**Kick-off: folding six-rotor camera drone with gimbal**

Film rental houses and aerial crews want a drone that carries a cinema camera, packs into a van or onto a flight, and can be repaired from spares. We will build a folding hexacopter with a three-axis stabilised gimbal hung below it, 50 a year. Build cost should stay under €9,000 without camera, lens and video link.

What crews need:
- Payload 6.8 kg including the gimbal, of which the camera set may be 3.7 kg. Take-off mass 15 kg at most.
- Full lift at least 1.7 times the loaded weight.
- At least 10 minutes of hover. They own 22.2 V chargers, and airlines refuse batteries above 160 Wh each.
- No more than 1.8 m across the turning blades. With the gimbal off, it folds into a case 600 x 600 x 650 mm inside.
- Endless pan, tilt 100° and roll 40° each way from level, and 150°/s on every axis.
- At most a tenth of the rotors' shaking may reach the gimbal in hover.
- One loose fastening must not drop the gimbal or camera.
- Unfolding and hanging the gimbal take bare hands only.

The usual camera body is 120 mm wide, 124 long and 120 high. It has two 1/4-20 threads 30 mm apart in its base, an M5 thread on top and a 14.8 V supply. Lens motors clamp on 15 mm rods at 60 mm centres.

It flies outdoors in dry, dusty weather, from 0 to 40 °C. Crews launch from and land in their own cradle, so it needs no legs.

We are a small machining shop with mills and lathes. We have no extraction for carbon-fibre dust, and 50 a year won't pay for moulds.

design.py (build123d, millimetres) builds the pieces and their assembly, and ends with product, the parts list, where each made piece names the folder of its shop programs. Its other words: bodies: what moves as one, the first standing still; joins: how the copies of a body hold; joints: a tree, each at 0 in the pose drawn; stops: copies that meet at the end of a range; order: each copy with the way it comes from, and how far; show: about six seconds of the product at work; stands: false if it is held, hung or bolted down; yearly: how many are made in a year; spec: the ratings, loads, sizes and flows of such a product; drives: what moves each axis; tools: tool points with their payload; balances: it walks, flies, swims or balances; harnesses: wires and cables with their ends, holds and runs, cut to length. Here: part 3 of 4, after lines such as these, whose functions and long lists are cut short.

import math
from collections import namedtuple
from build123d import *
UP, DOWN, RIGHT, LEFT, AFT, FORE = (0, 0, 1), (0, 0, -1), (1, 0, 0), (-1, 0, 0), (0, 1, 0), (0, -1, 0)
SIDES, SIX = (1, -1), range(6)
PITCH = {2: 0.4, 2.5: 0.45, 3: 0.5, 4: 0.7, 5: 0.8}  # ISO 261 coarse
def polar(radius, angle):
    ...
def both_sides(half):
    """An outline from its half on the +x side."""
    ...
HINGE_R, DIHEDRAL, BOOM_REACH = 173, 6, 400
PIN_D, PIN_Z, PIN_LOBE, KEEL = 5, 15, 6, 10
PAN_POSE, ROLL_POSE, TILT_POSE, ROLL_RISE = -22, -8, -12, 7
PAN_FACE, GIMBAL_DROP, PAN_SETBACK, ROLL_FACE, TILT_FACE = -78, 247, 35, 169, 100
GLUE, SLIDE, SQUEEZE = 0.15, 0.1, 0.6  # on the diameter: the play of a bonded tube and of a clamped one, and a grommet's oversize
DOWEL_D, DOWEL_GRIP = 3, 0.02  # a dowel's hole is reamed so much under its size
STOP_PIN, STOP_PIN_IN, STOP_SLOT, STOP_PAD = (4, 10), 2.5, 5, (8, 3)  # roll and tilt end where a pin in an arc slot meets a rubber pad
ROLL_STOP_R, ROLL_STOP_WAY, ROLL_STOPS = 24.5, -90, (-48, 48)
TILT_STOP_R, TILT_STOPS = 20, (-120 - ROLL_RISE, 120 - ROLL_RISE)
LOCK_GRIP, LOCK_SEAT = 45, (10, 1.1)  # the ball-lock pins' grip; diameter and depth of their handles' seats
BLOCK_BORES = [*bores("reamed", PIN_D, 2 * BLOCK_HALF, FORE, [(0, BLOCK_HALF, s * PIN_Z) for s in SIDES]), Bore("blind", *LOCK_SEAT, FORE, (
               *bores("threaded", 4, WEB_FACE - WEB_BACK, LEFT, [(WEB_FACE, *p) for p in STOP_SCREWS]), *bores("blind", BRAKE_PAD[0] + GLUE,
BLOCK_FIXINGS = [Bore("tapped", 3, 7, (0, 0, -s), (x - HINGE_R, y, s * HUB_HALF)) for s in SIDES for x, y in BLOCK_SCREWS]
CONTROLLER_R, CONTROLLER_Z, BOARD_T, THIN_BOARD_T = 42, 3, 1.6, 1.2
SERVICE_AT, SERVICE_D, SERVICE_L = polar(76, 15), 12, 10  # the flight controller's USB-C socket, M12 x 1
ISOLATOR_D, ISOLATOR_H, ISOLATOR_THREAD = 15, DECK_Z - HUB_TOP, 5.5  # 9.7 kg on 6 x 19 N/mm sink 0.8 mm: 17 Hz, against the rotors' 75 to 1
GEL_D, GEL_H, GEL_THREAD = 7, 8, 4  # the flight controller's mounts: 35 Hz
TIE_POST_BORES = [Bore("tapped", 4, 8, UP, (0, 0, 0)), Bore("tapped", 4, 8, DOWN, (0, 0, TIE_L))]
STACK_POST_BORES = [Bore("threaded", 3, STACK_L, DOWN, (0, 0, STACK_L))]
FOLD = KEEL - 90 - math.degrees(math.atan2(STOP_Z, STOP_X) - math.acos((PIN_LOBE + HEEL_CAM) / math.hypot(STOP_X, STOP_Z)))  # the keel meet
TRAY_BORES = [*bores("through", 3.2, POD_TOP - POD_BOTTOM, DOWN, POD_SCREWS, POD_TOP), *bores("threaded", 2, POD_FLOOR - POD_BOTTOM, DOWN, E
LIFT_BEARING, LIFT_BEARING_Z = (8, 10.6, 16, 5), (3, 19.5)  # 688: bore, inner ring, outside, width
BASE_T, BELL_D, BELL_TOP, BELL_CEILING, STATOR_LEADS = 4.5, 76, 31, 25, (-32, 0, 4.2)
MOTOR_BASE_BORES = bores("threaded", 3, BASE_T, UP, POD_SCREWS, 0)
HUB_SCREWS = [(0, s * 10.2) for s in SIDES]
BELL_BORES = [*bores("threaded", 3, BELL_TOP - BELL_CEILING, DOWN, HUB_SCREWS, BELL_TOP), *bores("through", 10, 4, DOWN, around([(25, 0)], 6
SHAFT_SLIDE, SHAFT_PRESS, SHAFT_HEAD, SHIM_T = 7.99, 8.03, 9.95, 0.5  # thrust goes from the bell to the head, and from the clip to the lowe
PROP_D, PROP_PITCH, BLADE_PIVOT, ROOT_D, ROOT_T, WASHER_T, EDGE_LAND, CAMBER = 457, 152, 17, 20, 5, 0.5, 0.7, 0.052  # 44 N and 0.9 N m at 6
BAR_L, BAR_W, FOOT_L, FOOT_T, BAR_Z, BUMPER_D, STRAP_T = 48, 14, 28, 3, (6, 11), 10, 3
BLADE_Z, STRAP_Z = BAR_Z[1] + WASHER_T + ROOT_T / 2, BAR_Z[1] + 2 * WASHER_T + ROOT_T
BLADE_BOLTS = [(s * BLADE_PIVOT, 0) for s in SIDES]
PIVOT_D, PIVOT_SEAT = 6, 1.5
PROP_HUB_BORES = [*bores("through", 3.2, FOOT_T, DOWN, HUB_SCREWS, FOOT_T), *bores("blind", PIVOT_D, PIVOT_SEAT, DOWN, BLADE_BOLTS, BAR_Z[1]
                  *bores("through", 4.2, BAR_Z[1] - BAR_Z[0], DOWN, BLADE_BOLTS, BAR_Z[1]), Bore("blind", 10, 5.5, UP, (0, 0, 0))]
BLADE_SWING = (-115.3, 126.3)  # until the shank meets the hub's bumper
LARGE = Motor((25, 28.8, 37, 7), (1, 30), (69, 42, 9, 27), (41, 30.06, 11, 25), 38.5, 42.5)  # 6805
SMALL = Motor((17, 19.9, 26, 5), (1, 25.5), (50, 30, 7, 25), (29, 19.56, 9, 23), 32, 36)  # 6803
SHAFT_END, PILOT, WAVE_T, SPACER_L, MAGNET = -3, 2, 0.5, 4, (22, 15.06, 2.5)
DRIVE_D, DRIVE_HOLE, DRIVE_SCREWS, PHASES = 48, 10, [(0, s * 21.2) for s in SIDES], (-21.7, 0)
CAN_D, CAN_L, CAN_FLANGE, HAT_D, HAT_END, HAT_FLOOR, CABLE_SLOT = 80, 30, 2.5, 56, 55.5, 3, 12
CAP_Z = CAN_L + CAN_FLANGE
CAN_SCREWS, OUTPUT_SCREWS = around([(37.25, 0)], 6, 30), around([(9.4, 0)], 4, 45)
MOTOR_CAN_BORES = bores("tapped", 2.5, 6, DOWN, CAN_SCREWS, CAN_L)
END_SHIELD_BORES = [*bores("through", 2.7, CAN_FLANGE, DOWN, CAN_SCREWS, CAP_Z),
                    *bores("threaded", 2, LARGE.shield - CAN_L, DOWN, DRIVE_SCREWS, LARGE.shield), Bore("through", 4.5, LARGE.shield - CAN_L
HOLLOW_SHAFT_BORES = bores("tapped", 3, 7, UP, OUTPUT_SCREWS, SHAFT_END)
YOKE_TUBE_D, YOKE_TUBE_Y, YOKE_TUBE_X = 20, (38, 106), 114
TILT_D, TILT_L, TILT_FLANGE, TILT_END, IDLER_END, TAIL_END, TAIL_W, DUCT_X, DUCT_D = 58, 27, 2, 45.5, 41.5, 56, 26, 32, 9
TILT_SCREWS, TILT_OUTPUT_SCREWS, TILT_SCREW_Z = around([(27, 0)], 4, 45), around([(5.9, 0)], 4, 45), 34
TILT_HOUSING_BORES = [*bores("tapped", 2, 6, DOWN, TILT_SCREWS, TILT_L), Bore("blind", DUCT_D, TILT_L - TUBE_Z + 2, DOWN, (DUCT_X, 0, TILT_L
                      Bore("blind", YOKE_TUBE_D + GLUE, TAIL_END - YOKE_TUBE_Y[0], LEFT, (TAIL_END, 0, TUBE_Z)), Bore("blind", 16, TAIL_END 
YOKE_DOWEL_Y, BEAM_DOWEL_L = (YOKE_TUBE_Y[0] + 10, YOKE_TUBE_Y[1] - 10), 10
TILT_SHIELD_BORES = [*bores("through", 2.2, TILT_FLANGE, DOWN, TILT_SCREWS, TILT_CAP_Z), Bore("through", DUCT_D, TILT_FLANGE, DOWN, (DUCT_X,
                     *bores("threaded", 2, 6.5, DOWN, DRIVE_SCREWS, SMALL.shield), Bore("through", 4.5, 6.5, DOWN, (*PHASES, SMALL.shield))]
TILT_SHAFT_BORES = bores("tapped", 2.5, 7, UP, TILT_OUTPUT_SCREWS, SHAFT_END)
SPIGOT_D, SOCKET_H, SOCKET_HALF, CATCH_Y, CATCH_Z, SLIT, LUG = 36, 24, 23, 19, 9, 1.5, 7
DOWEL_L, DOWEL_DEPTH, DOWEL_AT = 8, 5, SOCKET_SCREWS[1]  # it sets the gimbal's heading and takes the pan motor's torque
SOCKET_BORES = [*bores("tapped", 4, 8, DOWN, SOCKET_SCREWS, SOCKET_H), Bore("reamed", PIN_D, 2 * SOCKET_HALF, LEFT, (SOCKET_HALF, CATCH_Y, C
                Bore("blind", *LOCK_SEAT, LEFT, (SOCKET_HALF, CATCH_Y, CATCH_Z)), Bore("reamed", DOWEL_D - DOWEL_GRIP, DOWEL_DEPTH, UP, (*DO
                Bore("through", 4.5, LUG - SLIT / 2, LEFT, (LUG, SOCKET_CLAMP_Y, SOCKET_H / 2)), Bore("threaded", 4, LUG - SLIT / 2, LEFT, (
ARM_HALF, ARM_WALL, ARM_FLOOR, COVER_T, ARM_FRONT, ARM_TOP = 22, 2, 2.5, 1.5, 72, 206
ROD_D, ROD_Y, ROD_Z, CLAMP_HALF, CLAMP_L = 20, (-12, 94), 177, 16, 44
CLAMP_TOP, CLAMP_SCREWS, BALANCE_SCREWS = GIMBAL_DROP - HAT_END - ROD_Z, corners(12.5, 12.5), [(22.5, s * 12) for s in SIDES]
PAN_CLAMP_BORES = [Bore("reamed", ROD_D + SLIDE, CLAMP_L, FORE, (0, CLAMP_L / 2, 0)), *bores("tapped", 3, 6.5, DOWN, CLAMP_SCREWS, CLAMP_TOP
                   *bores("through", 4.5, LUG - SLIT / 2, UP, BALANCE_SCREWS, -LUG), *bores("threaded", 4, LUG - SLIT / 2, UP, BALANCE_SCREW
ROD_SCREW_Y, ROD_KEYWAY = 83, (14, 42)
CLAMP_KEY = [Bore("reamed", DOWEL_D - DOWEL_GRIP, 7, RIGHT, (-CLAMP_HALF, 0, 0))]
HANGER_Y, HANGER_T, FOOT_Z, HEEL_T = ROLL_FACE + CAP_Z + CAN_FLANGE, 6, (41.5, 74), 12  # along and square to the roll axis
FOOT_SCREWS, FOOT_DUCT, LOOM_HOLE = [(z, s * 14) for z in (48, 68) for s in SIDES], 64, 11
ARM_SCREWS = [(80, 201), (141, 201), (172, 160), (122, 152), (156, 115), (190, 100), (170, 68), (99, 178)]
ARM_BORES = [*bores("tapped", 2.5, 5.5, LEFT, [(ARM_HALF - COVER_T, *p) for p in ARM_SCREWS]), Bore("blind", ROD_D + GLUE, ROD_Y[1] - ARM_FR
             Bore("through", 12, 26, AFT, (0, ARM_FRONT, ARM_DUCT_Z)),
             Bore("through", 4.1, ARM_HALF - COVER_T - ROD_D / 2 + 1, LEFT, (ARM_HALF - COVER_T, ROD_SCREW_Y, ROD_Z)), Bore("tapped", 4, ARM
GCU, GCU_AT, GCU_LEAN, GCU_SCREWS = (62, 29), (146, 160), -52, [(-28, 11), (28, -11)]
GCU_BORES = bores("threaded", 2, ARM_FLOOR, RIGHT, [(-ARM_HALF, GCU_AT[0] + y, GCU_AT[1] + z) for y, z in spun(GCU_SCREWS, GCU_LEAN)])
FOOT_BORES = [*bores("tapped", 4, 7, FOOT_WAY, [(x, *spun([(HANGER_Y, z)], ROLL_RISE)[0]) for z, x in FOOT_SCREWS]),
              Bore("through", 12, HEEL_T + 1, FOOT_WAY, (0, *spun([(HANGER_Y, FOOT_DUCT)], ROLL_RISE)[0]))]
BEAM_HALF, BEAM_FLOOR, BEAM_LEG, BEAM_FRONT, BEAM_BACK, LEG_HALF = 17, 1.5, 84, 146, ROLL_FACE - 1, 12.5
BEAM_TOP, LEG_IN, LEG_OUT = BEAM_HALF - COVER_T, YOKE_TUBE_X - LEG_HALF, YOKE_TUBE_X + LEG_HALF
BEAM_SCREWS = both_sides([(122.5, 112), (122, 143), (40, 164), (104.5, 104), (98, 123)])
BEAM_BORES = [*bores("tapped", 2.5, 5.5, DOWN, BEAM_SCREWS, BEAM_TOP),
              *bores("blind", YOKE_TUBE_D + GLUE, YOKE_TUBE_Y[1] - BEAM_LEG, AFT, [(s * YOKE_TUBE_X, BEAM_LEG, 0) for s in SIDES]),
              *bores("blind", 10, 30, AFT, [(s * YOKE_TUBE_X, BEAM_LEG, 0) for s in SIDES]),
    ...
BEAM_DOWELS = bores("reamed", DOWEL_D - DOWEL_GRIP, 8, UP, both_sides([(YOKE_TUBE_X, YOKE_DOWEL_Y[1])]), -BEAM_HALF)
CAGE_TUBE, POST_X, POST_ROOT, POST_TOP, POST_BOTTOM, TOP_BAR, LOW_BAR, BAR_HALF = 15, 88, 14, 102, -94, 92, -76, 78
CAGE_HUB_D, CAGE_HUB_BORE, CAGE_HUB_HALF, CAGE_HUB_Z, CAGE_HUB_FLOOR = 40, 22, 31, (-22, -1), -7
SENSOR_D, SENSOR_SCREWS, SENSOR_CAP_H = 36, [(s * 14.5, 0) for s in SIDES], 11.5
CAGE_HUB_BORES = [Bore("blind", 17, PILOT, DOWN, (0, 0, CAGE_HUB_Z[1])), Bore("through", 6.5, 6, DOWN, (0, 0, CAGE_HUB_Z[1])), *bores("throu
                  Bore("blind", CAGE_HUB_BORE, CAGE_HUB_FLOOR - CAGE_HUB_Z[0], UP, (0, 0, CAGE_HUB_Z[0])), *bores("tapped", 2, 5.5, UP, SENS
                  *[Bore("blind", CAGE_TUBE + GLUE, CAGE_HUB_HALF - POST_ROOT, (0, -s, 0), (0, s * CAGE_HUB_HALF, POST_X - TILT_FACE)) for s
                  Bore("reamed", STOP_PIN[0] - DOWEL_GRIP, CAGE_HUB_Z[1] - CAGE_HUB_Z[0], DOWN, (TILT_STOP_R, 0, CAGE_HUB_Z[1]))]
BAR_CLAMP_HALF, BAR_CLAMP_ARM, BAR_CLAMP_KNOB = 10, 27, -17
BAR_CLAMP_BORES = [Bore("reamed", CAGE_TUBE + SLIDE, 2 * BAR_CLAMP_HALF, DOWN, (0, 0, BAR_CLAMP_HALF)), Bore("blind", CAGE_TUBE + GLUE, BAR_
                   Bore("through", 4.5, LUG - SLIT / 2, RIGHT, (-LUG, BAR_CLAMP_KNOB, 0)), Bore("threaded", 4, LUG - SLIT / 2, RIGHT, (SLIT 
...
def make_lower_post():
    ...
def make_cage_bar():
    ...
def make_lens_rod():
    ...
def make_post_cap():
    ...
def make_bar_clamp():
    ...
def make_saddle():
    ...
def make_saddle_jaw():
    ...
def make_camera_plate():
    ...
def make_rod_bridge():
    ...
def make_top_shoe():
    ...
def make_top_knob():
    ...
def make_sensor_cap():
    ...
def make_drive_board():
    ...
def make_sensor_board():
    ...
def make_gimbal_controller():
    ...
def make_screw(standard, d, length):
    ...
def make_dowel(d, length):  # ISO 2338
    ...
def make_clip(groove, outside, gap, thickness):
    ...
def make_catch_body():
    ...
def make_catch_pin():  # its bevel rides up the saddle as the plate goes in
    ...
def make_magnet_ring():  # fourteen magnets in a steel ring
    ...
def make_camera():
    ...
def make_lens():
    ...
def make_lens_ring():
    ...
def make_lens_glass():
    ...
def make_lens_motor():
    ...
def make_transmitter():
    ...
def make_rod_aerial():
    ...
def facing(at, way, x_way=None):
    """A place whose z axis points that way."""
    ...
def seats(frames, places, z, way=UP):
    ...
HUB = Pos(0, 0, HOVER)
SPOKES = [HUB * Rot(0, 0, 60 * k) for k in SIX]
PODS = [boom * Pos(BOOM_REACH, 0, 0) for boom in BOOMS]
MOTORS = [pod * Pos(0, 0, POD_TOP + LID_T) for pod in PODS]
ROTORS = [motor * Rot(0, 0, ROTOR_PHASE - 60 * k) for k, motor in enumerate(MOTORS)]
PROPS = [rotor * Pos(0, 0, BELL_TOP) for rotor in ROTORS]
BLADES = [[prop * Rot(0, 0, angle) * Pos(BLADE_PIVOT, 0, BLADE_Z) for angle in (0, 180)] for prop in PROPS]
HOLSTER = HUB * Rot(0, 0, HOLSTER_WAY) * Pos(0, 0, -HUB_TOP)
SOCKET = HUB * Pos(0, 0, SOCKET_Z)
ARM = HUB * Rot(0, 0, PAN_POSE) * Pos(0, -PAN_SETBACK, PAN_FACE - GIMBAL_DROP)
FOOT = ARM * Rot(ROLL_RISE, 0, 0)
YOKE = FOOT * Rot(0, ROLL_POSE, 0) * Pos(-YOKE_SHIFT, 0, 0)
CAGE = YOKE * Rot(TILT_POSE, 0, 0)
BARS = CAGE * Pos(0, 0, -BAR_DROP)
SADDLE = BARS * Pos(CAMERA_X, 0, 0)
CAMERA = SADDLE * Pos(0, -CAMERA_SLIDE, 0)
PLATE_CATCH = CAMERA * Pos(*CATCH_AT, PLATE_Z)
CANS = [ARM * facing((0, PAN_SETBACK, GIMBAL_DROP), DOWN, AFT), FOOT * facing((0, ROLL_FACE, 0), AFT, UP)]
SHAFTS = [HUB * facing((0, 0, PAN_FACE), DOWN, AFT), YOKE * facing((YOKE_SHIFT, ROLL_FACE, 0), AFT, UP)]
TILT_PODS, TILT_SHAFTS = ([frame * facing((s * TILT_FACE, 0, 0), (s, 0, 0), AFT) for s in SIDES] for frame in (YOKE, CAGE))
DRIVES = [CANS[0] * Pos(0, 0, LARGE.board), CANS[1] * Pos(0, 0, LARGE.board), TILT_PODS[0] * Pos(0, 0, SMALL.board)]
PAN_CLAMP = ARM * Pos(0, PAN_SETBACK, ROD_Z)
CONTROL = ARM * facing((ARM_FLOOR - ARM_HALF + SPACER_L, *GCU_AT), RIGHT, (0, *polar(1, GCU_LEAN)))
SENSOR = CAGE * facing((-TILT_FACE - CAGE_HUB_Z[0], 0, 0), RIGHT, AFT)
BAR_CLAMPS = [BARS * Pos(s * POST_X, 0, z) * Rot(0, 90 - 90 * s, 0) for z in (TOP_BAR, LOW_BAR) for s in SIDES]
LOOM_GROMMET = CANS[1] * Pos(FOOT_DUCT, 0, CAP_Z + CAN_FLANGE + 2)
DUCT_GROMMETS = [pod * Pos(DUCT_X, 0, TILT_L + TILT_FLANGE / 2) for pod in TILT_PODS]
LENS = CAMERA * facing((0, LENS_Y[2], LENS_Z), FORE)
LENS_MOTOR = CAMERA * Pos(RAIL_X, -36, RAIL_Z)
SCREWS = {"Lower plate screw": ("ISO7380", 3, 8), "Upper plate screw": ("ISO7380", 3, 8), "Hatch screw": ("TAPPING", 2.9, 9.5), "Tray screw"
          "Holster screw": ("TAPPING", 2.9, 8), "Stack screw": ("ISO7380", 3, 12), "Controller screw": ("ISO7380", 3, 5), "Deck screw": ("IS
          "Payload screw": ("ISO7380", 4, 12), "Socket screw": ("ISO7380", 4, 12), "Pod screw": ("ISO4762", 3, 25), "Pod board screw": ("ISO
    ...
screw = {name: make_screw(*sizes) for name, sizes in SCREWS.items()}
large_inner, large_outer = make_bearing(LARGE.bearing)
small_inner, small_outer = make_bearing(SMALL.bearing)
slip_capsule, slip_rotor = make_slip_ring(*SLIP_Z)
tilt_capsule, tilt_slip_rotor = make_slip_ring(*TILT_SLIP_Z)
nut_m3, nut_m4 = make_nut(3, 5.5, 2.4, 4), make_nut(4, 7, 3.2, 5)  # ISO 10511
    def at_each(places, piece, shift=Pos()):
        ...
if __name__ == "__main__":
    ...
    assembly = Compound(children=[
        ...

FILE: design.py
        *at_each(ROTORS, make_clip(7.6, 10.4, 1.2, 0.8), Pos(0, 0, LIFT_BEARING_Z[0] - 0.8)),  # Shaft clip
        *at_each(ROTORS, ring(10, 8.05, BELL_CEILING - SHIM_T, BELL_CEILING)),  # Shaft shim
        *at_each(ROTORS, make_bearing_spacer()),  # Bearing spacer
        *at_each(ROTORS, make_motor_bell()),  # Motor bell
        *at_each(ROTORS, make_magnet_ring()),  # Magnet ring
        *at_each(PROPS, make_propeller_hub()),  # Propeller hub
        *at_each(seats(PROPS, HUB_SCREWS, FOOT_T), screw["Propeller screw"]),  # Propeller screw
        *at_each([blade for pair in BLADES[0::2] for blade in pair], make_blade_ccw()),  # Blade CCW
        *at_each([blade for pair in BLADES[1::2] for blade in pair], make_blade_cw()),  # Blade CW
        *at_each([prop * Pos(x, y, z) for prop in PROPS for z in (BAR_Z[1], STRAP_Z - WASHER_T) for x, y in BLADE_BOLTS], ring(BAR_W, PIVOT_D + 0.1, 0, WASHER_T)),  # Blade washer
        *at_each(PROPS, make_propeller_strap(), Pos(0, 0, STRAP_Z)),  # Propeller strap
        *at_each(seats(PROPS, BLADE_BOLTS, STRAP_Z + STRAP_T), screw["Blade bolt"]),  # Blade bolt
        *at_each(seats(PROPS, BLADE_BOLTS, 0), make_blade_sleeve()),  # Blade sleeve
        *at_each(seats(PROPS, BLADE_BOLTS, BAR_Z[0], DOWN), nut_m4),  # Blade nut

        *at_each(CANS, make_motor_can()),  # Motor can
        *at_each(CANS, make_end_shield()),  # End shield
        *at_each(CANS, ring(*LARGE.stator)),  # Large stator
        *at_each(SHAFTS, ring(*LARGE.rotor)),  # Large rotor
        *at_each(SHAFTS, make_hollow_shaft()),  # Hollow shaft
        *at_each([can * Pos(0, 0, z) for can in CANS for z in LARGE.seats], large_outer),  # Large bearing outer
        *at_each([shaft * Pos(0, 0, z) for shaft in SHAFTS for z in LARGE.seats], large_inner),  # Large bearing inner
        *at_each(CANS, ring(36.6, 31, 0, WAVE_T), Pos(0, 0, LARGE.seats[1] + LARGE.bearing[3])),  # Large wave washer
        *at_each(seats(SHAFTS, OUTPUT_SCREWS, SHAFT_END - 4, DOWN), screw["Output screw"]),  # Output screw
        *at_each(SHAFTS, slip_capsule),  # Slip ring capsule
        *at_each(CANS, slip_rotor),  # Slip ring rotor
        *at_each(seats(CANS[1:], ROLL_SLOT[::2], 0) + seats(TILT_PODS[:1], TILT_SLOT[::2], 0), make_stop_pad()),  # Stop pad
        *at_each(seats(SHAFTS[1:], [polar(ROLL_STOP_R, ROLL_STOP_WAY)], STOP_PIN_IN, DOWN) + seats(TILT_SHAFTS[:1], [(TILT_STOP_R, 0)], STOP_PIN_IN, DOWN), make_dowel(*STOP_PIN)),  # Stop pin
        CANS[0] * make_pan_cap(),  # Pan cap-1
        CANS[1] * make_roll_cap(),  # Roll cap-1
        *at_each(seats(CANS[:1], CAN_SCREWS, CAP_Z + CAN_FLANGE), screw["Pan cap screw"]),  # Pan cap screw
        *at_each(seats(CANS[1:], CAN_SCREWS, CAP_Z + CAN_FLANGE + HANGER_T), screw["Roll cap screw"]),  # Roll cap screw
        *at_each([shaft * Pos(0, 0, LARGE.shield - 0.5) for shaft in SHAFTS] + [TILT_SHAFTS[0] * Pos(0, 0, SMALL.shield - 0.5)], ring(*MAGNET[:2], 0, MAGNET[2])),  # Encoder magnet
        *at_each(DRIVES, make_drive_board()),  # Drive board
        *at_each(seats(DRIVES, DRIVE_SCREWS, THIN_BOARD_T), screw["Drive screw"]),  # Drive screw
        *at_each(seats(DRIVES, DRIVE_SCREWS, -SPACER_L) + seats([CONTROL], GCU_SCREWS, -SPACER_L) + seats([SENSOR], SENSOR_SCREWS, 0), ring(4, 2.2, 0, SPACER_L)),  # Board spacer
        PAN_CLAMP * make_pan_clamp(),  # Pan clamp-1
        *at_each(seats([PAN_CLAMP], CLAMP_SCREWS, CLAMP_TOP + HAT_FLOOR), screw["Pan clamp screw"]),  # Pan clamp screw
        *at_each(seats([PAN_CLAMP], BALANCE_SCREWS, -LUG, DOWN), screw["Balance screw"]),  # Balance screw
        ARM * facing((0, ROD_Y[0], ROD_Z), AFT, RIGHT) * make_pan_rod(),  # Pan rod-1
        PAN_CLAMP * facing(CLAMP_KEY[0].at, RIGHT) * make_dowel(DOWEL_D, DOWEL_L),  # Rod key-1
        ARM * facing((ARM_HALF - COVER_T, ROD_SCREW_Y, ROD_Z), RIGHT) * screw["Rod screw"],  # Rod screw-1
        ARM * facing((0, ROD_Y[0], ROD_Z), AFT) * make_rod_stop(),  # Rod stop-1
        ARM * make_pan_arm(),  # Pan arm-1
        ARM * facing((ARM_HALF - COVER_T, 0, 0), RIGHT, AFT) * make_arm_cover(),  # Arm cover-1
        *at_each([ARM * facing((ARM_HALF, *p), RIGHT) for p in ARM_SCREWS], screw["Arm cover screw"]),  # Arm cover screw
        CONTROL * make_gimbal_controller(),  # Gimbal controller-1
        *at_each(seats([CONTROL], GCU_SCREWS, BOARD_T), screw["Arm board screw"]),  # Arm board screw
        CANS[1] * Pos(0, 0, CAP_Z + CAN_FLANGE) * make_roll_hanger(),  # Roll hanger-1
        *at_each(seats(CANS[1:], FOOT_SCREWS, CAP_Z + CAN_FLANGE + HANGER_T), screw["Hanger screw"]),  # Hanger screw

        YOKE * make_roll_beam(),  # Roll beam-1
        YOKE * Pos(0, 0, BEAM_TOP) * make_beam_lid(),  # Beam lid-1
        *at_each(seats([YOKE], BEAM_SCREWS, BEAM_HALF), screw["Beam lid screw"]),  # Beam lid screw
        *at_each([YOKE * facing((s * YOKE_TUBE_X, YOKE_TUBE_Y[0], 0), AFT, UP) for s in SIDES], make_yoke_tube()),  # Yoke tube
        *at_each([YOKE * Pos(bore.at) for bore in BEAM_DOWELS], make_dowel(DOWEL_D, BEAM_DOWEL_L)),  # Beam dowel
        *at_each(TILT_PODS, make_tilt_housing()),  # Tilt housing
        *at_each(TILT_PODS, make_tilt_shield()),  # Tilt shield
        TILT_PODS[0] * make_tilt_cap(),  # Tilt cap-1
        TILT_PODS[1] * make_idler_cap(),  # Idler cap-1
        *at_each(seats(TILT_PODS, TILT_SCREWS, TILT_SCREW_Z), screw["Tilt cap screw"]),  # Tilt cap screw
        TILT_PODS[0] * ring(*SMALL.stator),  # Tilt stator-1
        TILT_SHAFTS[0] * ring(*SMALL.rotor),  # Tilt rotor-1
        *at_each(TILT_SHAFTS, make_tilt_shaft()),  # Tilt shaft
        TILT_SHAFTS[1] * tilt_capsule,  # Tilt ring capsule-1
        TILT_PODS[1] * tilt_slip_rotor,  # Tilt ring rotor-1
        *at_each([pod * Pos(0, 0, z) for pod in TILT_PODS for z in SMALL.seats], small_outer),  # Tilt bearing outer
        *at_each([shaft * Pos(0, 0, z) for shaft in TILT_SHAFTS for z in SMALL.seats], small_inner),  # Tilt bearing inner
        *at_each(TILT_PODS, ring(25.7, 21.5, 0, WAVE_T), Pos(0, 0, SMALL.seats[1] + SMALL.bearing[3])),  # Tilt wave washer

        *at_each(TILT_SHAFTS, make_cage_hub()),  # Cage hub
        *at_each(seats(TILT_SHAFTS, TILT_OUTPUT_SCREWS, CAGE_HUB_FLOOR, DOWN), screw["Cage hub screw"]),  # Cage hub screw
        LOOM_GROMMET * ring(LOOM_HOLE + SQUEEZE, 3.8, -2, 2),  # Loom grommet-1
        *at_each(DUCT_GROMMETS, ring(DUCT_D + SQUEEZE, 2.5, *span(TILT_FLANGE / 2))),  # Duct grommet
        SENSOR * Pos(0, 0, SPACER_L) * make_sensor_board(),  # Sensor board-1
        SENSOR * make_sensor_cap(),  # Sensor cap-1
        *at_each(seats([SENSOR], SENSOR_SCREWS, SENSOR_CAP_H), screw["Sensor screw"]),  # Sensor screw
        *at_each(seats([CAGE], both_sides([(POST_X, 0)]), POST_ROOT), make_upper_post()),  # Upper post
        *at_each(seats([CAGE], both_sides([(POST_X, 0)]), -POST_ROOT, DOWN), make_lower_post()),  # Lower post
        *at_each(seats([CAGE], both_sides([(POST_X, 0)]), POST_TOP) + seats([CAGE], both_sides([(POST_X, 0)]), POST_BOTTOM, DOWN), make_post_cap()),  # Post cap
        *at_each([BARS * facing((-BAR_HALF, 0, z), RIGHT) for z in (TOP_BAR, LOW_BAR)], make_cage_bar()),  # Cage bar
        *at_each(BAR_CLAMPS, make_bar_clamp()),  # Bar clamp
        *at_each([clamp * facing((-LUG, BAR_CLAMP_KNOB, 0), LEFT) for clamp in BAR_CLAMPS] + [SADDLE * facing((JAW_X[1], 0, JAW_SCREW_Z), RIGHT)], make_thumb_screw()),  # Thumb screw
        SADDLE * make_saddle(),  # Saddle-1
        *at_each([SADDLE * facing((x, SADDLE_CHEEK, z), FORE) for x, z in SADDLE_SCREWS], screw["Saddle screw"]),  # Saddle screw
        SADDLE * make_saddle_jaw(),  # Saddle jaw-1
        CAMERA * make_camera_plate(),  # Camera plate-1
        PLATE_CATCH * make_catch_body(),  # Plate catch-1
        PLATE_CATCH * make_catch_pin(),  # Plate catch pin-1
        *at_each(seats([CAMERA], [(0, y) for y in CAMERA_SCREWS], CAMERA_SCREW_Z, DOWN), make_screw("UNC", 6.35, 11)),  # Camera screw
        CAMERA * Pos(0, PLATE_Y[0], 0) * make_rod_bridge(),  # Rod bridge-1
        *at_each([CAMERA * facing((x, PLATE_Y[0] - BRIDGE_T + 2, z), FORE) for x, z in BRIDGE_SCREWS], screw["Bridge screw"]),  # Bridge screw
        *at_each([CAMERA * facing((s * RAIL_X, RAIL_Y[0], RAIL_Z), AFT) for s in SIDES], make_lens_rod()),  # Lens rod
        SADDLE * Pos(0, 0, TOP_BAR) * make_top_shoe(),  # Top shoe-1
        CAMERA * Pos(0, CAMERA_TOP_Y, TOP_BAR + SHOE_SEAT) * make_top_knob(),  # Top knob-1
        CAMERA * make_camera(),  # Camera-1
        LENS * make_lens(),  # Lens-1
        LENS * make_lens_ring(),  # Lens ring-1
        LENS * make_lens_glass(),  # Lens glass-1
        LENS_MOTOR * make_lens_motor(),  # Focus unit-1
        SADDLE * make_transmitter(),  # Transmitter-1
        *at_each(seats([SADDLE], RADIO_SCREWS, RADIO_SCREW_Z), screw["Transmitter screw"]),  # Transmitter screw
        *at_each([SADDLE * Pos(x, RADIO_Y[0] - AERIAL_KNEE, AERIAL_Z) * Rot(0, -s * AERIAL_SPLAY, 0) * Rot(-AERIAL_LEAN, 0, 0) for x, s in zip(AERIAL_X, SIDES)], make_rod_aerial()),  # Rod aerial
    ])


# ---------------------------------------------------------------- bill of pieces
LAMINATE = ("phenolic laminate", "#1b1c1e plastic")
ALLOY, STRONG_ALLOY, SHEET_ALLOY = (("aluminium " + grade, "#1d1e20 satin") for grade in ("6061-T6", "7075-T6", "5052-H32"))
STAINLESS, NYLON, ACETAL = ("stainless steel 303", "stainless steel"), ("PA12", "black plastic"), ("acetal (POM)", "black plastic")
HARD_STAINLESS = ("stainless steel 420", "stainless steel")
CIRCUIT = ("FR4", "green plastic")


def thread(d, at, way, length, male=False, pitch=None):
    return {"male": male, "d": d, "pitch": pitch or PITCH[d], "from": list(at), "to": list(Vector(at) + Vector(way) * length)}


def made(name, stock, table=(), *threads):
    threads = [*threads, *[thread(b.d, b.at, b.way, b.depth) for b in table if b.kind in ("tapped", "threaded")]]
    return name, {"folder": name.lower().replace(" ", "_"), "material": stock[0], "finish": stock[1], **({"threads": threads} if threads else {})}


def bought(name, what, grams=None, finish=None, **more):
    return name, {"bought": what, **({"grams": grams} if grams else {}), **({"finish": finish} if finish else {}), **more}


def sma(at, way, length, male=False):  # 1/4-36 UNS
    return thread(6.35, at, way, length, male, 0.706)


LIFT_KIT = "frameless outrunner motor kit 6608, 12N14P, 384 rpm/V, 22.2 V, 350 W, 950 W peak"
LARGE_KIT = "frameless torque motor kit 69 x 18, 14.8 V, 0.7 N m, 2.3 N m peak"
SMALL_KIT = "frameless torque motor kit 50 x 18, 14.8 V, 0.5 N m, 1.4 N m peak"
SLIP_KIT = "capsule slip ring 12.5 mm, 24 ways of 2 A"  # ways in parallel are drawn as one lead: eleven a pole for pan, five for roll, four for tilt
TILT_SLIP_KIT = "capsule slip ring 12.5 mm, 10 ways of 2 A"
BLADE = "folding propeller blade 18 x 6 {}, carbon on balsa, solid carbon root with bonded 6 mm bronze bush, proof load 1500 N, in pairs matched to 0.05 g"
PLUNGER = "lateral stop plunger 6 x 10.5, sprung 3 N, with bevelled pin that doesn't turn"
PRIME = "cine prime lens 40 mm, PL mount"
PIECES = dict([
    made("Lower plate", LAMINATE), made("Upper plate", LAMINATE), made("Deck", LAMINATE), made("Payload plate", LAMINATE),
    made("Hinge block", ALLOY, BLOCK_BORES + BLOCK_FIXINGS), made("Hatch", NYLON), made("Pack tray", NYLON), made("Holster", NYLON), made("Pack sled", NYLON),
    made("Outrigger", LAMINATE), made("Brake pad", ("rubber NBR", "black rubber")), made("Stop pad", ("rubber NBR", "black rubber")),  # 80 Shore A
    made("Pod key", ("phenolic laminate", "brown plastic")), made("Blade sleeve", STAINLESS), made("Release screw", STAINLESS, (), thread(4, (0, 0, -1.5), DOWN, 12.5, True)),
    made("Tie post", STRONG_ALLOY, TIE_POST_BORES), made("Stack post", ALLOY, STACK_POST_BORES),

    made("Release socket", ALLOY, SOCKET_BORES), made("Release spigot", STRONG_ALLOY), made("Thumb screw", STAINLESS, (), thread(4, (0, 0, -1.5), DOWN, 12.5, True)),
    made("Root sleeve", STRONG_ALLOY), made("Hinge bush", ACETAL), made("Hinge pin", HARD_STAINLESS), made("Boom tube", LAMINATE),
    made("Pod tray", ALLOY, TRAY_BORES), made("Pod cradle", ALLOY), made("Pod lid", SHEET_ALLOY), made("Tip cap", NYLON),
    made("Gap pad", ("silicone", "grey rubber")), made("Light lens", ("resin", "#19e6d2 plastic")),
    made("Motor base", ALLOY, MOTOR_BASE_BORES), made("Motor bell", ALLOY, BELL_BORES), made("Motor shaft", HARD_STAINLESS),
    made("Propeller hub", STRONG_ALLOY, PROP_HUB_BORES), made("Propeller strap", STRONG_ALLOY),
    made("Motor can", ALLOY, MOTOR_CAN_BORES), made("End shield", ALLOY, END_SHIELD_BORES), made("Hollow shaft", STRONG_ALLOY, HOLLOW_SHAFT_BORES),
    made("Pan cap", ALLOY), made("Roll cap", ALLOY), made("Pan clamp", ALLOY, PAN_CLAMP_BORES), made("Pan rod", ALLOY), made("Rod stop", ALLOY),
    made("Pan arm", ALLOY, ARM_BORES + GCU_BORES + FOOT_BORES),
    made("Arm cover", LAMINATE), made("Roll hanger", STRONG_ALLOY), made("Roll beam", ALLOY, BEAM_BORES), made("Beam lid", LAMINATE), made("Yoke tube", LAMINATE),
    made("Tilt housing", ALLOY, TILT_HOUSING_BORES), made("Tilt shield", ALLOY, TILT_SHIELD_BORES), made("Tilt cap", NYLON), made("Idler cap", NYLON), made("Tilt shaft", STRONG_ALLOY, TILT_SHAFT_BORES),
    made("Cage hub", ALLOY, CAGE_HUB_BORES), made("Sensor cap", NYLON), made("Upper post", LAMINATE), made("Lower post", LAMINATE), made("Cage bar", LAMINATE),
    made("Lens rod", LAMINATE), made("Post cap", ALLOY), made("Bar clamp", ALLOY, BAR_CLAMP_BORES), made("Saddle", ALLOY, SADDLE_BORES), made("Saddle jaw", ALLOY),
    made("Camera plate", ALLOY, CAMERA_PLATE_BORES), made("Rod bridge", ALLOY), made("Top shoe", ALLOY), made("Top knob", STRONG_ALLOY, (), thread(5, (0, 0, -2), DOWN, 11, True)),
    made("Lead comb", ("rubber EPDM", "black rubber")), made("Bearing spacer", ("aluminium 6061-T6", "aluminium")),
    *[made(name, CIRCUIT) for name in ("Power board", "Flight controller", "Speed controller", "Light board", "Gimbal controller", "Drive board", "Sensor board")],

    *[bought(name, f"TAPPING {d}x{length}" if standard == "TAPPING" else f"{standard} M{d}x{length} with locking patch") for name, (standard, d, length) in SCREWS.items()],
    bought("Stop screw", "ISO4026 M4x6 with locking patch"), bought("Socket dowel", "ISO2338 3x8"), bought("Rod key", "ISO2338 3x8"),
    bought("Tube dowel", "ISO2338 3x6"), bought("Beam dowel", "ISO2338 3x10"), bought("Stop pin", "ISO2338 4x10"),
    bought("Camera screw", "camera screw 1/4-20 UNC x 11", 4, "stainless steel", material="stainless steel 304", threads=[thread(6.35, (0, 0, 0), DOWN, 11, True, 1.27)]),
    bought("Stack nut", "ISO10511 M3"), bought("Outrigger nut", "ISO10511 M3"), bought("Blade nut", "ISO10511 M4"), bought("Hinge clip", "DIN6799 4"),
    *[bought("Blade " + hand, BLADE.format(hand), 15, "#1b1c1e plastic") for hand in ("CCW", "CW")],
    bought("Blade washer", "PTFE thrust washer 6.1 x 14 x 0.5", 0.15, "white plastic", material="PTFE"),
    bought("Isolator", "anti-vibration bobbin 15 x 20, silicone 40 Shore A, 19 N/mm, bonded steel M4 inserts", 7, "black rubber",
           threads=[thread(4, (0, 0, 0), UP, ISOLATOR_THREAD), thread(4, (0, 0, ISOLATOR_H), DOWN, ISOLATOR_THREAD)]),
    bought("Controller mount", "anti-vibration bobbin 7 x 8, silicone gel, 0.5 N/mm, bonded brass M3 stud and insert", 1, "black rubber",
           threads=[thread(3, (0, 0, 0), DOWN, GEL_THREAD, True), thread(3, (0, 0, GEL_H), DOWN, GEL_THREAD)]),
    bought("Holster pad", "self-adhesive foam pad 24 x 30 x 4.5", 0.4, "black rubber", material="foam"),
    bought("Plate catch", PLUNGER, 1, "stainless steel"), bought("Plate catch pin", PLUNGER, 1, "stainless steel"),
    bought("Service socket", "USB-C panel socket M12 x 1 with USB 2.0 lead", 4, "black plastic", threads=[thread(SERVICE_D, (0, 0, 0), UP, SERVICE_L, True, 1)]),
    bought("Service nut", "panel nut M12 x 1", 1.5, "steel", material="brass C360", threads=[thread(SERVICE_D, (0, 0, 0), UP, 3, pitch=1)]),
    *[bought(f"{size} bearing {race}", "BEARING " + number) for size, number in (("Lift", "688"), ("Large", "6805"), ("Tilt", "6803")) for race in ("inner", "outer")],
    bought("Shaft clip", "circlip DIN 471 8 x 0.8", 0.2, "blackened steel", material="spring steel", flexible=True),
    bought("Shaft shim", "shim washer 8 x 10 x 0.5", 0.1, "steel", material="spring steel"),
    bought("Large wave washer", "bearing preload wave washer 37 mm, free height 1.5", 1, "steel", material="spring steel"),  # drawn flat, at its fitted 0.5
    bought("Tilt wave washer", "bearing preload wave washer 26 mm, free height 1.2", 0.5, "steel", material="spring steel"),  # drawn flat, at its fitted 0.5
    bought("Stack spacer", "nylon spacer 7 x 3.2 x 4", 0.2, "white plastic", material="PA6"), bought("Board spacer", "nylon spacer 4 x 2.2 x 4", 0.1, "white plastic", material="PA6"),
    bought("Lock pin", f"ball-lock pin {PIN_D} x {LOCK_GRIP} with ring", 11, "stainless steel", material="stainless steel 420"),
    *[bought(f"{name} grommet", "cable grommet " + size, grams, "black rubber", material="rubber EPDM")
      for name, size, grams in (("Boom", "21 x 7.4", 2), ("Loom", "11 x 3.8", 0.4), ("Duct", "9 x 2.5", 0.2), ("Pod", "26 x 7.4", 3))],
    bought("Lead cuff", "self-amalgamating rubber tape, 35 wide", 4, "black rubber", material="rubber EPDM"),
    bought("Lift stator", LIFT_KIT, 125, "copper"), bought("Magnet ring", LIFT_KIT, 52, "steel"),
    bought("Large stator", LARGE_KIT, 165, "copper"), bought("Large rotor", LARGE_KIT, 55, "steel"),
    bought("Tilt stator", SMALL_KIT, 95, "copper"), bought("Tilt rotor", SMALL_KIT, 33, "steel"),
    bought("Encoder magnet", "ring magnet 22 x 15 x 2.5, magnetised across", 4, "steel"),
    bought("Slip ring capsule", SLIP_KIT, 8, "black plastic"), bought("Slip ring rotor", SLIP_KIT, 4, "black plastic"),
    bought("Tilt ring capsule", TILT_SLIP_KIT, 4, "black plastic"), bought("Tilt ring rotor", TILT_SLIP_KIT, 2, "black plastic"),
    bought("Flight pack", "hard-case LiPo battery 6S 22.2 V 5 Ah 25C with protection, thermistor and anti-spark XT90-S socket", 675, "#151516 plastic"),
    bought("Gimbal pack", "LiPo battery 4S 14.8 V 2.2 Ah 25C with protection (12 A steady, 25 A for 5 s), thermistor, gauge and XT30 socket", 220, "#151516 plastic"),
    bought("Satellite unit", "GNSS receiver with compass, CAN, 5 V 0.5 W", 14, "black plastic"),
    bought("Receiver", "radio control receiver 2.4 GHz, S.Bus, 5 V 0.5 W", 14, "black plastic", threads=[sma((0, 0, -4), DOWN, 6, True)]),
    bought("Stub aerial", "stub antenna 2.4 GHz, SMA", 9, "black plastic", threads=[sma((0, 0, 0), DOWN, 6)]),
    bought("Camera", "cinema camera body, PL mount, 14.8 V 45 W", 2300, "#202123 plastic",
           threads=[thread(5, (0, CAMERA_TOP_Y, CAMERA_Z[1]), DOWN, 9), *[thread(6.35, (0, y, CAMERA_Z[0]), UP, 7, pitch=1.27) for y in CAMERA_SCREWS]]),
    bought("Lens", PRIME, 560, "#2c2d2f paint"), bought("Lens ring", PRIME, 90, "aluminium"), bought("Lens glass", PRIME, 50, "#0a1016 plastic", material="glass"),
    bought("Focus unit", "lens focus unit with 15 mm rod clamp, 14.8 V 5 W", 130, "black plastic"),
    bought("Transmitter", "HD video transmitter 5 GHz, 14.8 V 7 W", 170, "black plastic",
           threads=[*[thread(3, (*p, SADDLE_BOTTOM), DOWN, 6) for p in RADIO_SCREWS], *[sma((x, RADIO_Y[0], AERIAL_Z), FORE, 5, True) for x in AERIAL_X]]),
    bought("Rod aerial", "rod antenna 5 GHz with knuckle, SMA", 10, "black plastic", threads=[sma(AERIAL_PLUG, AERIAL_WAY, 5)]),
])


# ---------------------------------------------------------------- bodies, joins and joints
def spot(frame, *point):
    return [round(v, 3) for v in (frame * Pos(*(point or (0, 0, 0)))).position]


def heading(frame, way):
    return [round(v, 6) for v in (frame * Pos(*way)).position - frame.position]


def copies(name, count=1, k=0):
    """The k-th set of so many copies."""
    return [f"{name}-{k * count + i + 1}" for i in range(count)]


def kit(k, *pieces):
    """The k-th set of several pieces, each a name or a name with its count."""
    return [copy for piece in pieces for copy in copies(*(piece if isinstance(piece, tuple) else (piece, 1)), k)]


def blades(k):
    return copies("Blade CW" if k % 2 else "Blade CCW", 2, k // 2)


def joined(how, k, *pairs):
    return [[copy, f"{host}-{k + 1}", how] for piece, host in pairs for copy in kit(k, piece)]


def hinge(name, on, frame, at, axis, moves=None, **more):
    return {"name": name, "type": "hinge", "on": on, "moves": moves or name, "at": spot(frame, *at), "axis": heading(frame, axis), **more}


def pull_pin(name, frame, at, axis):
    return {"name": name, "type": "slide", "on": "hub", "moves": name, "at": spot(frame, *at), "axis": heading(frame, axis), "range": [0, 55], "comes_out": True}


ORIGIN = (0, 0, 0)
CAN_PIECES = ("Motor can", "End shield", "Large stator", ("Large bearing outer", 2), "Large wave washer", "Drive board", ("Drive screw", 2), ("Board spacer", 2), "Slip ring rotor")
BODIES = {
    "hub": ["Lower plate-1"],
    "catch": ["Lock pin-7"],
    "pan arm": kit(0, *CAN_PIECES, "Pan cap", "Roll cap", ("Pan cap screw", 6), ("Roll cap screw", 6), "Pan clamp", ("Pan clamp screw", 4), ("Balance screw", 2), "Pan rod", "Rod stop",
                   "Pan arm", "Arm cover", ("Arm cover screw", len(ARM_SCREWS)), "Gimbal controller", ("Arm board screw", 2), "Roll hanger", ("Hanger screw", 4), "Loom grommet",
                   "Rod key", "Rod screw", ("Stop pad", 2)) + kit(1, *CAN_PIECES) + copies("Board spacer", 2, 3),
    "yoke": kit(1, "Hollow shaft", "Large rotor", ("Large bearing inner", 2), ("Output screw", 4), "Encoder magnet", "Slip ring capsule", ("Stop pad", 2))
    + copies("Tube dowel", 2, 3) + kit(2, "Drive board", ("Drive screw", 2), ("Board spacer", 2))
    + kit(0, "Roll beam", "Beam lid", ("Beam lid screw", len(BEAM_SCREWS)), ("Yoke tube", 2), ("Tilt housing", 2), ("Tilt shield", 2), "Tilt cap", "Idler cap", ("Tilt cap screw", 8), "Tilt stator",
          ("Tilt bearing outer", 4), ("Tilt wave washer", 2), ("Duct grommet", 2), ("Beam dowel", 2), "Stop pin", "Tilt ring rotor"),
    "cage": ["Encoder magnet-3", "Stop pin-2"] + copies("Board spacer", 2, 4)
    + kit(0, ("Tilt shaft", 2), "Tilt rotor", ("Tilt bearing inner", 4), ("Cage hub", 2), ("Cage hub screw", 8), "Tilt ring capsule", "Sensor board", "Sensor cap", ("Sensor screw", 2), ("Upper post", 2), ("Lower post", 2),
          ("Post cap", 4), ("Cage bar", 2), ("Bar clamp", 4), ("Thumb screw", 5), "Saddle", ("Saddle screw", 2), "Saddle jaw", "Camera plate", ("Camera screw", 2), "Rod bridge", ("Bridge screw", 2), ("Lens rod", 2),
          "Top shoe", "Top knob", "Camera", "Lens", "Lens ring", "Lens glass", "Focus unit", "Transmitter", ("Transmitter screw", 2), ("Rod aerial", 2), "Plate catch"),
    "plate catch": ["Plate catch pin-1"],
}
JOINTS = [pull_pin("catch", SOCKET, (0, CATCH_Y, CATCH_Z), RIGHT),
          hinge("pan", "hub", HUB, (0, 0, PAN_FACE - 20), UP, "pan arm"),
          hinge("roll", "pan arm", FOOT, (0, ROLL_FACE + 20, 0), AFT, "yoke", range=[end - ROLL_POSE for end in ROLL_STOPS]),
          hinge("tilt", "yoke", YOKE, (YOKE_TUBE_X, 0, 0), RIGHT, "cage", range=[end - TILT_POSE for end in TILT_STOPS]),
          {"name": "plate catch", "type": "slide", "on": "cage", "moves": "plate catch", "at": spot(PLATE_CATCH), "axis": heading(CAGE, UP), "range": [0, CATCH_OUT],
           "holds_by": ["Plate catch-1", "Plate catch pin-1"]}]
DRIVEN = [{"joint": joint, "by": [f"{size} stator-{n}", f"{size} rotor-{n}"], "rated": rated, "peak": peak, "speed": 180, "brake": False}
          for joint, size, n, rated, peak in (("pan", "Large", 1, 0.7, 2.3), ("roll", "Large", 2, 0.7, 2.3), ("tilt", "Tilt", 1, 0.5, 1.4))]
STOPS = [{"joint": joint, "at": end - pose, "between": [f"Stop pin-{k + 1}", pad]}
         for k, (joint, ends, pose) in enumerate((("roll", ROLL_STOPS, ROLL_POSE), ("tilt", TILT_STOPS, TILT_POSE))) for end, pad in zip(ends, copies("Stop pad", 2, k))]
JOINS = [*joined("glue", 0, ("Receiver", "Lower plate"), ("Satellite unit", "Outrigger"), ("Holster pad", "Holster"), ("Pan rod", "Pan arm"), ("Rod stop", "Pan rod"),
                 (("Yoke tube", 2), "Roll beam"), ("Tilt stator", "Tilt housing"), ("Tilt rotor", "Tilt shaft"), (("Lens rod", 2), "Rod bridge"), ("Plate catch", "Camera plate")),
         *joined("snap", 0, (("Pack sled", 4), "Pack tray"), ("Gimbal pack", "Holster")),
         *joined("clamp", 0, ("Release spigot", "Release socket"), ("Pan rod", "Pan clamp"), ("Focus unit", "Lens rod")),
         *joined("press", 0, ("Socket dowel", "Release socket"), ("Lead comb", "Deck"), ("Loom grommet", "Roll hanger")),
         *joined("press", 0, ("Rod key", "Pan clamp"), (("Beam dowel", 2), "Roll beam"), ("Stop pin", "Roll beam")), ["Stop pin-2", "Cage hub-1", "press"],
         *[[pad, host, "glue"] for k, host in enumerate(("Motor can-2", "Tilt housing-1")) for pad in copies("Stop pad", 2, k)],
         *[[f"Flight pack-{n}", f"Pack sled-{n}", "glue"] for n in range(1, 5)], ["Tilt ring capsule-1", "Tilt shaft-2", "glue"],
         ["Encoder magnet-3", "Tilt shaft-1", "glue"], ["Saddle-1", "Cage bar-2", "clamp"]]
for k in range(2):
    JOINS += joined("glue", k, ("Large stator", "Motor can"), ("Large rotor", "Hollow shaft"), ("Encoder magnet", "Hollow shaft"), ("Tilt housing", "Yoke tube"),
                    ("Upper post", "Cage hub"), ("Lower post", "Cage hub"), (("Bar clamp", 2), "Cage bar"), ("Slip ring capsule", "Hollow shaft"))
    JOINS.append([f"Tube dowel-{k + 7}", f"Tilt housing-{k + 1}", "press"])
    JOINS += joined("press", k, (("Large bearing inner", 2), "Hollow shaft"), (("Tilt bearing inner", 2), "Tilt shaft"), ("Duct grommet", "Tilt shield"))
    JOINS += [[f"{size} bearing outer-{2 * k + 1}", f"{seat}-{k + 1}", "press"] for size, seat in (("Large", "Motor can"), ("Tilt", "Tilt housing"))]
for n, post in enumerate(kit(0, ("Upper post", 2), ("Lower post", 2)), 1):
    JOINS += [[f"Post cap-{n}", post, "glue"], [post, f"Bar clamp-{n}", "clamp"]]
for k in SIX:
    n = k + 1
    BODIES[f"pin {n}"] = [f"Lock pin-{n}"]
    BODIES[f"boom {n}"] = kit(k, "Root sleeve", ("Hinge bush", 2), "Boom grommet", "Boom tube", "Lead cuff", "Pod tray", "Pod cradle", "Pod lid", ("Pod screw", 4), "Tip cap", "Gap pad",
                              "Speed controller", ("Pod board screw", 2), "Light board", "Light lens", "Motor base", "Lift stator", ("Lift bearing outer", 2), "Tube dowel", "Pod grommet", "Pod key")
    BODIES[f"rotor {n}"] = kit(k, "Motor bell", "Motor shaft", "Shaft clip", "Shaft shim", "Bearing spacer", ("Lift bearing inner", 2), "Magnet ring", "Propeller hub", ("Propeller screw", 2), ("Blade washer", 4),
                               "Propeller strap", ("Blade bolt", 2), ("Blade sleeve", 2), ("Blade nut", 2))
    JOINS += joined("glue", k, ("Boom tube", "Root sleeve"), ("Lead cuff", "Boom tube"), ("Tip cap", "Boom tube"), ("Light lens", "Pod tray"), ("Light board", "Light lens"),
                    ("Lift stator", "Motor base"), ("Magnet ring", "Motor bell"), ("Pod tray", "Boom tube"), ("Pod cradle", "Boom tube"), ("Pod key", "Pod tray"), (("Brake pad", 2), "Hinge block"))
    JOINS += joined("press", k, (("Hinge bush", 2), "Root sleeve"), ("Boom grommet", "Root sleeve"), (("Lift bearing outer", 2), "Motor base"), ("Motor shaft", "Motor bell"),
                    ("Tube dowel", "Root sleeve"), ("Pod grommet", "Boom tube"))
    JOINS += joined("snap", k, ("Shaft clip", "Motor shaft"), (("Hinge clip", 2), "Hinge pin"))
    JOINTS += [pull_pin(f"pin {n}", SPOKES[k], (HINGE_R, 0, PIN_Z), AFT),
               hinge(f"fold {n}", "hub", SPOKES[k], (HINGE_R, 0, -PIN_Z), AFT, f"boom {n}", range=[0, round(FOLD)], after={f"pin {n}": 55, "pan": (60 * k + 90 - PAN_POSE) % 360},
                     lifted=True, holds_by=[f"Lock pin-{n}", f"Root sleeve-{n}"]),
               hinge(f"rotor {n}", f"boom {n}", MOTORS[k], (0, 0, 14), DOWN if k % 2 else UP)]
    STOPS += [{"joint": f"fold {n}", "at": 0, "between": [f"Root sleeve-{n}", f"Stop screw-{2 * n}"]}, {"joint": f"fold {n}", "at": round(FOLD), "between": [f"Root sleeve-{n}", "Lower plate-1"]}]
    DRIVEN.append({"joint": f"rotor {n}", "by": [f"Lift stator-{n}", f"Magnet ring-{n}"], "rated": LIFT_TORQUE, "peak": 1.4, "speed": 6300 * 6, "brake": False})
    for letter, blade, place, washer in zip("ab", blades(k), BLADES[k], copies("Blade washer", 4, k)[2:]):
        BODIES[f"blade {n}{letter}"] = [blade]
        JOINTS.append(hinge(f"blade {n}{letter}", f"rotor {n}", place, ORIGIN, DOWN if k % 2 else UP, range=list(BLADE_SWING), holds_by=[washer, blade]))


# ---------------------------------------------------------------- order of assembly
def steps(frame, k, first, *rest):
    """Steps (what, from where, how far) in a frame; what is a piece of the k-th kit, a group, or a list of copies."""
    def names(what):
        return what if isinstance(what, list) else [what] if what[0] == "@" else kit(k, what)
    return ([{"put": names(first)}] if first else []) + [{"put": names(what), "from": heading(frame, way), "travel": travel} for what, way, travel in rest]


def group(name, *parts):
    return [{"group": name, "steps": sum(parts, [])}]


def races(size, n):
    return [f"{size} bearing outer-{n}", f"{size} bearing inner-{n}"]


def boom_order(k):
    n, pod = k + 1, PODS[k]
    return (group(f"bell {n}", steps(pod, k, "Motor bell", ("Motor shaft", UP, 35), ("Magnet ring", DOWN, 25), ("Shaft shim", DOWN, 30)))
            + group(f"motor {n}", steps(pod, k, "Motor base", ("Lift stator", UP, 25), (races("Lift", 2 * n), UP, 10), (f"@bell {n}", UP, 30), ("Bearing spacer", DOWN, 22),
                                        (races("Lift", 2 * n - 1), DOWN, 12), ("Shaft clip", DOWN, 6)))
            + group(f"light {n}", steps(pod, k, "Light lens", ("Light board", LEFT, 8)))
            + group(f"pod {n}", steps(pod, k, "Pod tray", ("Pod key", DOWN, 10), ("Gap pad", UP, 15), ("Speed controller", UP, 28), (("Pod board screw", 2), UP, 18), (f"@light {n}", RIGHT, 10)))
            + group(f"boom {n}", steps(pod, k, "Root sleeve", ([f"Hinge bush-{2 * n - 1}"], AFT, 14), ([f"Hinge bush-{2 * n}"], FORE, 14), ("Boom grommet", LEFT, 25), ("Boom tube", RIGHT, 45),
                                       ("Tube dowel", DOWN, 14), ("Pod grommet", RIGHT, 100), ("Tip cap", RIGHT, 22), (f"@pod {n}", UP, 20), ("Pod cradle", DOWN, 30), ("Pod lid", UP, 10)),
                    [{"put": [f"Lead cuff-{n}"], "in_place": "wound"}], steps(pod, k, None, (f"@motor {n}", UP, 10), (("Pod screw", 4), DOWN, 50)))
            + group(f"propeller {n}", steps(pod, k, "Propeller hub", (("Blade sleeve", 2), UP, 12), (copies("Blade washer", 2, 2 * k), UP, 10), (blades(k), UP, 20), (copies("Blade washer", 2, 2 * k + 1), UP, 10),
                                            ("Propeller strap", UP, 10), (("Blade bolt", 2), UP, 24), (("Blade nut", 2), DOWN, 10))))


def gimbal_motor(k):
    return (group(f"shaft {k + 1}", steps(CANS[k], k, "Hollow shaft", ("Large rotor", UP, 35)))
            + group(f"shield {k + 1}", steps(CANS[k], k, "End shield", ("Large wave washer", DOWN, 12), (races("Large", 2 * k + 2), DOWN, 12)))
            + group(("pan motor", "roll motor")[k],
                    steps(CANS[k], k, "Motor can", (races("Large", 2 * k + 1), UP, 35), ("Large stator", UP, 25), (f"@shaft {k + 1}", UP, 40), (f"@shield {k + 1}", UP, 16), ("Encoder magnet", UP, 6),
                          (kit(k, "Slip ring capsule", "Slip ring rotor"), UP, 38),
                          *([(copies("Stop pad", 2), DOWN, 8)] if k else [("Release spigot", DOWN, 6), (("Output screw", 4), DOWN, 35)]),
                          (("Board spacer", 2), UP, 6), ("Drive board", UP, 8), (("Drive screw", 2), UP, 14))))


def tilt_pod(k):
    pod, shaft = TILT_PODS[k], TILT_SHAFTS[k]
    motor = steps(pod, 0, None, ("Tilt rotor", UP, 30), ("Tilt stator", UP, 30), (copies("Stop pad", 2, 1), DOWN, 8))
    drive = steps(pod, 2, None, ("Encoder magnet", UP, 6), (("Board spacer", 2), UP, 6), ("Drive board", UP, 8), (("Drive screw", 2), UP, 14))
    return (group(f"tilt shield {k + 1}", steps(pod, k, "Tilt shield", ("Tilt wave washer", DOWN, 10), (races("Tilt", 2 * k + 2), DOWN, 10), ("Duct grommet", UP, 8)))
            + group(f"tilt pod {k + 1}", steps(pod, k, "Tilt housing", (races("Tilt", 2 * k + 1), UP, 30), ("Tilt shaft", UP, 35)), [] if k else motor,
                    steps(pod, k, None, (f"@tilt shield {k + 1}", UP, 12)), [] if k else drive,
                    steps(shaft, k, None, ("Cage hub", DOWN, 6), (("Cage hub screw", 4), DOWN, 30), *([] if k else [(["Stop pin-2"], DOWN, 28)])),
                    steps(CAGE, k, None, ("Upper post", UP, 22), ("Lower post", DOWN, 22))))


def thumb_screws(*numbers):
    return sum((steps(BAR_CLAMPS[n - 1], n - 1, None, ("Thumb screw", LEFT, 16)) for n in numbers), [])


ORDER = (
    sum((boom_order(k) for k in SIX), []) + gimbal_motor(0) + gimbal_motor(1) + tilt_pod(0) + tilt_pod(1)
    + group("yoke", steps(YOKE, 0, "Roll beam", ("Stop pin", AFT, 10), ("@roll motor", AFT, 8), (copies("Output screw", 4, 1), FORE, 35), (("Yoke tube", 2), FORE, 26),
                          (("Beam dowel", 2), DOWN, 14), ("@tilt pod 1", FORE, 24), ("@tilt pod 2", FORE, 24), (["Tube dowel-7"], DOWN, 10), (["Tube dowel-8"], UP, 10),
                          (["Tilt ring capsule-1", "Tilt ring rotor-1"], LEFT, 30)))
    + group("pan clamp", steps(ARM, 0, "Pan clamp", ("Pan cap", UP, 6), (("Pan clamp screw", 4), UP, 32)))
    + group("low bar", steps(CAGE, 0, ["Cage bar-2"], ("Saddle", RIGHT, 95), (("Saddle screw", 2), FORE, 26), (["Bar clamp-3"], RIGHT, 20), (["Bar clamp-4"], LEFT, 20), ("Transmitter", DOWN, 6), (("Transmitter screw", 2), UP, 50),
                             (("Rod aerial", 2), FORE, 8)))
    + group("top bar", steps(CAGE, 0, "Cage bar", ("Top shoe", RIGHT, 85), (["Bar clamp-1"], RIGHT, 20), (["Bar clamp-2"], LEFT, 20)))
    + group("camera", steps(CAGE, 0, "Camera plate", (["Plate catch-1", "Plate catch pin-1"], DOWN, 14), ("Rod bridge", FORE, 6), (("Bridge screw", 2), FORE, 22), (("Lens rod", 2), FORE, 16), ("Camera", UP, 16), (("Camera screw", 2), DOWN, 22),
                            ("Focus unit", FORE, 30)),
            [{"put": kit(0, "Lens", "Lens ring", "Lens glass"), "from": heading(CAGE, FORE), "travel": 35, "turn": {"at": spot(LENS), "axis": heading(LENS, UP), "angle": 45}}])
    + group("gimbal",
            steps(ARM, 0, "Pan arm", ("Pan rod", FORE, 26), ("Rod screw", RIGHT, 45), (copies("Board spacer", 2, 3), RIGHT, 45), ("Gimbal controller", RIGHT, 45), (("Arm board screw", 2), RIGHT, 48), ("@pan clamp", FORE, 90),
                  ("Rod key", LEFT, 12), (("Balance screw", 2), DOWN, 22), ("Rod stop", FORE, 12), ("@pan motor", UP, 22), (("Pan cap screw", 6), DOWN, 16)),
            steps(FOOT, 0, None, ("Roll hanger", AFT, 6), (("Hanger screw", 4), AFT, 16), ("Loom grommet", AFT, 10), ("Roll cap", FORE, 60), ("@yoke", FORE, 60), (("Roll cap screw", 6), AFT, 35)),
            steps(SENSOR, 0, None, (copies("Board spacer", 2, 4), UP, 6), ("Sensor board", UP, 8), ("Sensor cap", UP, 14), (("Sensor screw", 2), UP, 20)),
            steps(YOKE, 0, None, ("Tilt cap", RIGHT, 20), (copies("Tilt cap screw", 4), RIGHT, 26), ("Idler cap", LEFT, 20), (copies("Tilt cap screw", 4, 1), LEFT, 26),
                  ("Beam lid", UP, 60), (("Beam lid screw", len(BEAM_SCREWS)), UP, 10)),
            steps(ARM, 0, None, ("Arm cover", RIGHT, 10), (("Arm cover screw", len(ARM_SCREWS)), RIGHT, 10)),
            steps(CAGE, 0, None, ("@low bar", DOWN, 50), (copies("Post cap", 2, 1), DOWN, 10)), thumb_screws(3, 4),
            [{"put": [what], "path": [heading(CAGE, move) for move in moves]} for what, *moves in
             (("@camera", (4.5, 0, 0), (0, 0, 3.5), (0, -140, 0)), ("Saddle jaw-1", (6, 0, 0), (0, 0, -1), (0, 40, 0), (0, 0, -80)), ("Thumb screw-5", (16, 0, 0), (0, 40, 0), (0, 0, -80)))],
            steps(CAGE, 0, None, ("@top bar", UP, 32), (("Post cap", 2), UP, 10), ("Top knob", UP, 36)), thumb_screws(1, 2))
    + group("upper plate", steps(HUB, 0, "Upper plate", (("Isolator", 6), UP, 6), (("Isolator foot screw", 6), DOWN, 10), ("Outrigger", UP, 6), (("Outrigger screw", 2), UP, 14),
                                 (("Outrigger nut", 2), DOWN, 10), ("Satellite unit", UP, 6)))
    + group("deck", steps(HUB, 0, "Deck", (("Tie post", 3), DOWN, 6), (("Deck screw", 3), UP, 14), ("Pack tray", UP, 8), (("Tray screw", 4), DOWN, 14)))
    + group("holster", steps(HOLSTER, 0, "Holster", ("Holster pad", FORE, 100)))
    + sum((group(f"pack {k + 1}", steps(HUB, k, "Pack sled", ("Flight pack", UP, 6))) for k in range(4)), [])
    + group("mount", steps(HUB, 0, "Payload plate", ("Release socket", DOWN, 6), (("Socket screw", 3), UP, 16), ("Socket dowel", DOWN, 8)))
    + sum((group(f"block {k + 1}", steps(SPOKES[k], k, "Hinge block", (("Stop screw", 2), LEFT, 28), (("Brake pad", 2), RIGHT, 18))) for k in SIX), [])
    + steps(HUB, 0, "Lower plate", *[(f"@block {k + 1}", UP, 6) for k in SIX], (("Lower plate screw", 24), DOWN, 12), (("Stack spacer", 4), UP, 6), ("Power board", UP, 45), (("Stack screw", 4), DOWN, 16),
            (("Stack post", 3), UP, 10), ("Stack nut", UP, 10), ("Receiver", UP, 16), ("Stub aerial", DOWN, 10), ("@holster", DOWN, 6), (("Holster screw", 2), UP, 14),
            ("Service socket", DOWN, 14), ("Service nut", UP, 12), (("Controller mount", 3), UP, 8), ("Flight controller", UP, 25), (("Controller screw", 3), UP, 10))
    + sum((steps(SPOKES[k], k, None, (f"@boom {k + 1}", RIGHT, 20), ("Hinge pin", AFT, 52), (("Hinge clip", 2), RIGHT, 12), ("Lock pin", AFT, 55)) for k in SIX), [])
    + steps(HUB, 0, None, ("@upper plate", UP, 20), (("Upper plate screw", 24), UP, 12), ("@deck", UP, 90), (("Isolator screw", 6), UP, 14), ("Lead comb", UP, 10))
    + sum((steps(SPOKES[k] * Rot(0, 0, 30), k, None, ("Hatch", RIGHT, 45)) for k in SIX), [])
    + steps(HUB, 0, None, (("Hatch screw", 6), UP, 14), (copies("Hatch screw", 6, 1), DOWN, 60), ("@mount", DOWN, 40), (("Payload screw", 3), DOWN, 16),
            ("@gimbal", DOWN, 30), (["Lock pin-7"], RIGHT, 55), ("Release screw", RIGHT, 18))
    + steps(HOLSTER, 0, None, ("Gimbal pack", FORE, 96)) + steps(HUB, 0, None, *[(f"@pack {n}", FORE, 148) for n in range(1, 5)])
    + sum((steps(PODS[k], k, None, (f"@propeller {k + 1}", UP, 12), (("Propeller screw", 2), UP, 25)) for k in SIX), []))

# ---------------------------------------------------------------- wiring
# 22.2 V  Four flight packs in parallel, charged as a set, 114 A in the hover and 260 A for seconds: "Pack leads" (anti-spark plugs; 28.5 A on silicone wire for 38 A) to the
#         power board, a slow 30 A fuse and a "Boom loom" to each speed controller (19 A on wire for 29 A; 43 A for seconds), "Motor leads" to its stator (20 A rms on
#         wire for 29 A; 56 A crest at peak torque). Each speed controller limits by its shunt and thermistor and reports its current, from which the flight controller
#         counts the charge. There are no brakes and no stop button: the pilot's kill switch, or a lost throttle signal, turns the bridges off, and the packs' plugs isolate.
# 5 V     From the power board's converter, 2 A: "Controller feed" to the flight controller, which carries gyros and barometer and feeds the satellite unit
#         ("Satellite lead", CAN) and the receiver ("Receiver lead", S.Bus); logs and settings go by the "Service lead". Each speed controller makes 5 V for its "Light lead".
# 14.8 V  Gimbal pack, 5.7 A, and 19 A with all three drives at their peak: "Gimbal feed" to the pan slip ring (22 A), "Ring lead" to the gimbal controller and its four fuses,
#         "Pan lead" and "Gimbal loom" to the pan and roll drive boards (0.6 A, 5 A for a second, which the winding limits; encoder on board; "Stator leads") and to the roll
#         slip ring. "Yoke loom" and "Tilt lead" go on to the tilt drive board; "Cage lead", the tilt slip ring and "Sensor lead" to the sensor board, which passes 3.9 A by
#         the "Camera lead" to the camera, and so to focus unit and transmitter. The gimbal has a CAN FD bus of its own; "Gimbal link" brings commands on a serial line.
def port(board, ref, frame=None, out=None, **more):
    return {"board": board, "ref": ref, **({"out": heading(frame, out)} if out else {}), **more}


def plug(on, by, frame, at, out, row, **more):
    return {"on": on, "by": by, "at": spot(frame, *at), "out": heading(frame, out), "row": heading(frame, row), **more}


def hold(frame, at, along, **how):
    return {"at": spot(frame, *at), "along": heading(frame, along), **how}


def led(frame, *points):
    return [spot(frame, *p) for p in points]


def wires(start, end, cores):
    """Cores (net, size and colour, amps), pin to pin."""
    return [[net, f"{start}.{pin}", f"{end}.{pin}", size, amps] for pin, (net, size, amps) in enumerate(cores, 1)]


def bus(start, end, rail, amps, gauge=22):
    return wires(start, end, [(rail, f"AWG{gauge} PTFE red", amps), ("GND", f"AWG{gauge} PTFE black", amps), ("CANH", "AWG28 PTFE yellow", 0.03), ("CANL", "AWG28 PTFE green", 0.03)])


def harness(name, after, ends, runs, cores=(), **more):
    return {"name": name, "after": after, "ends": ends, "runs": runs, **({"wires": cores} if cores else {}), **more}
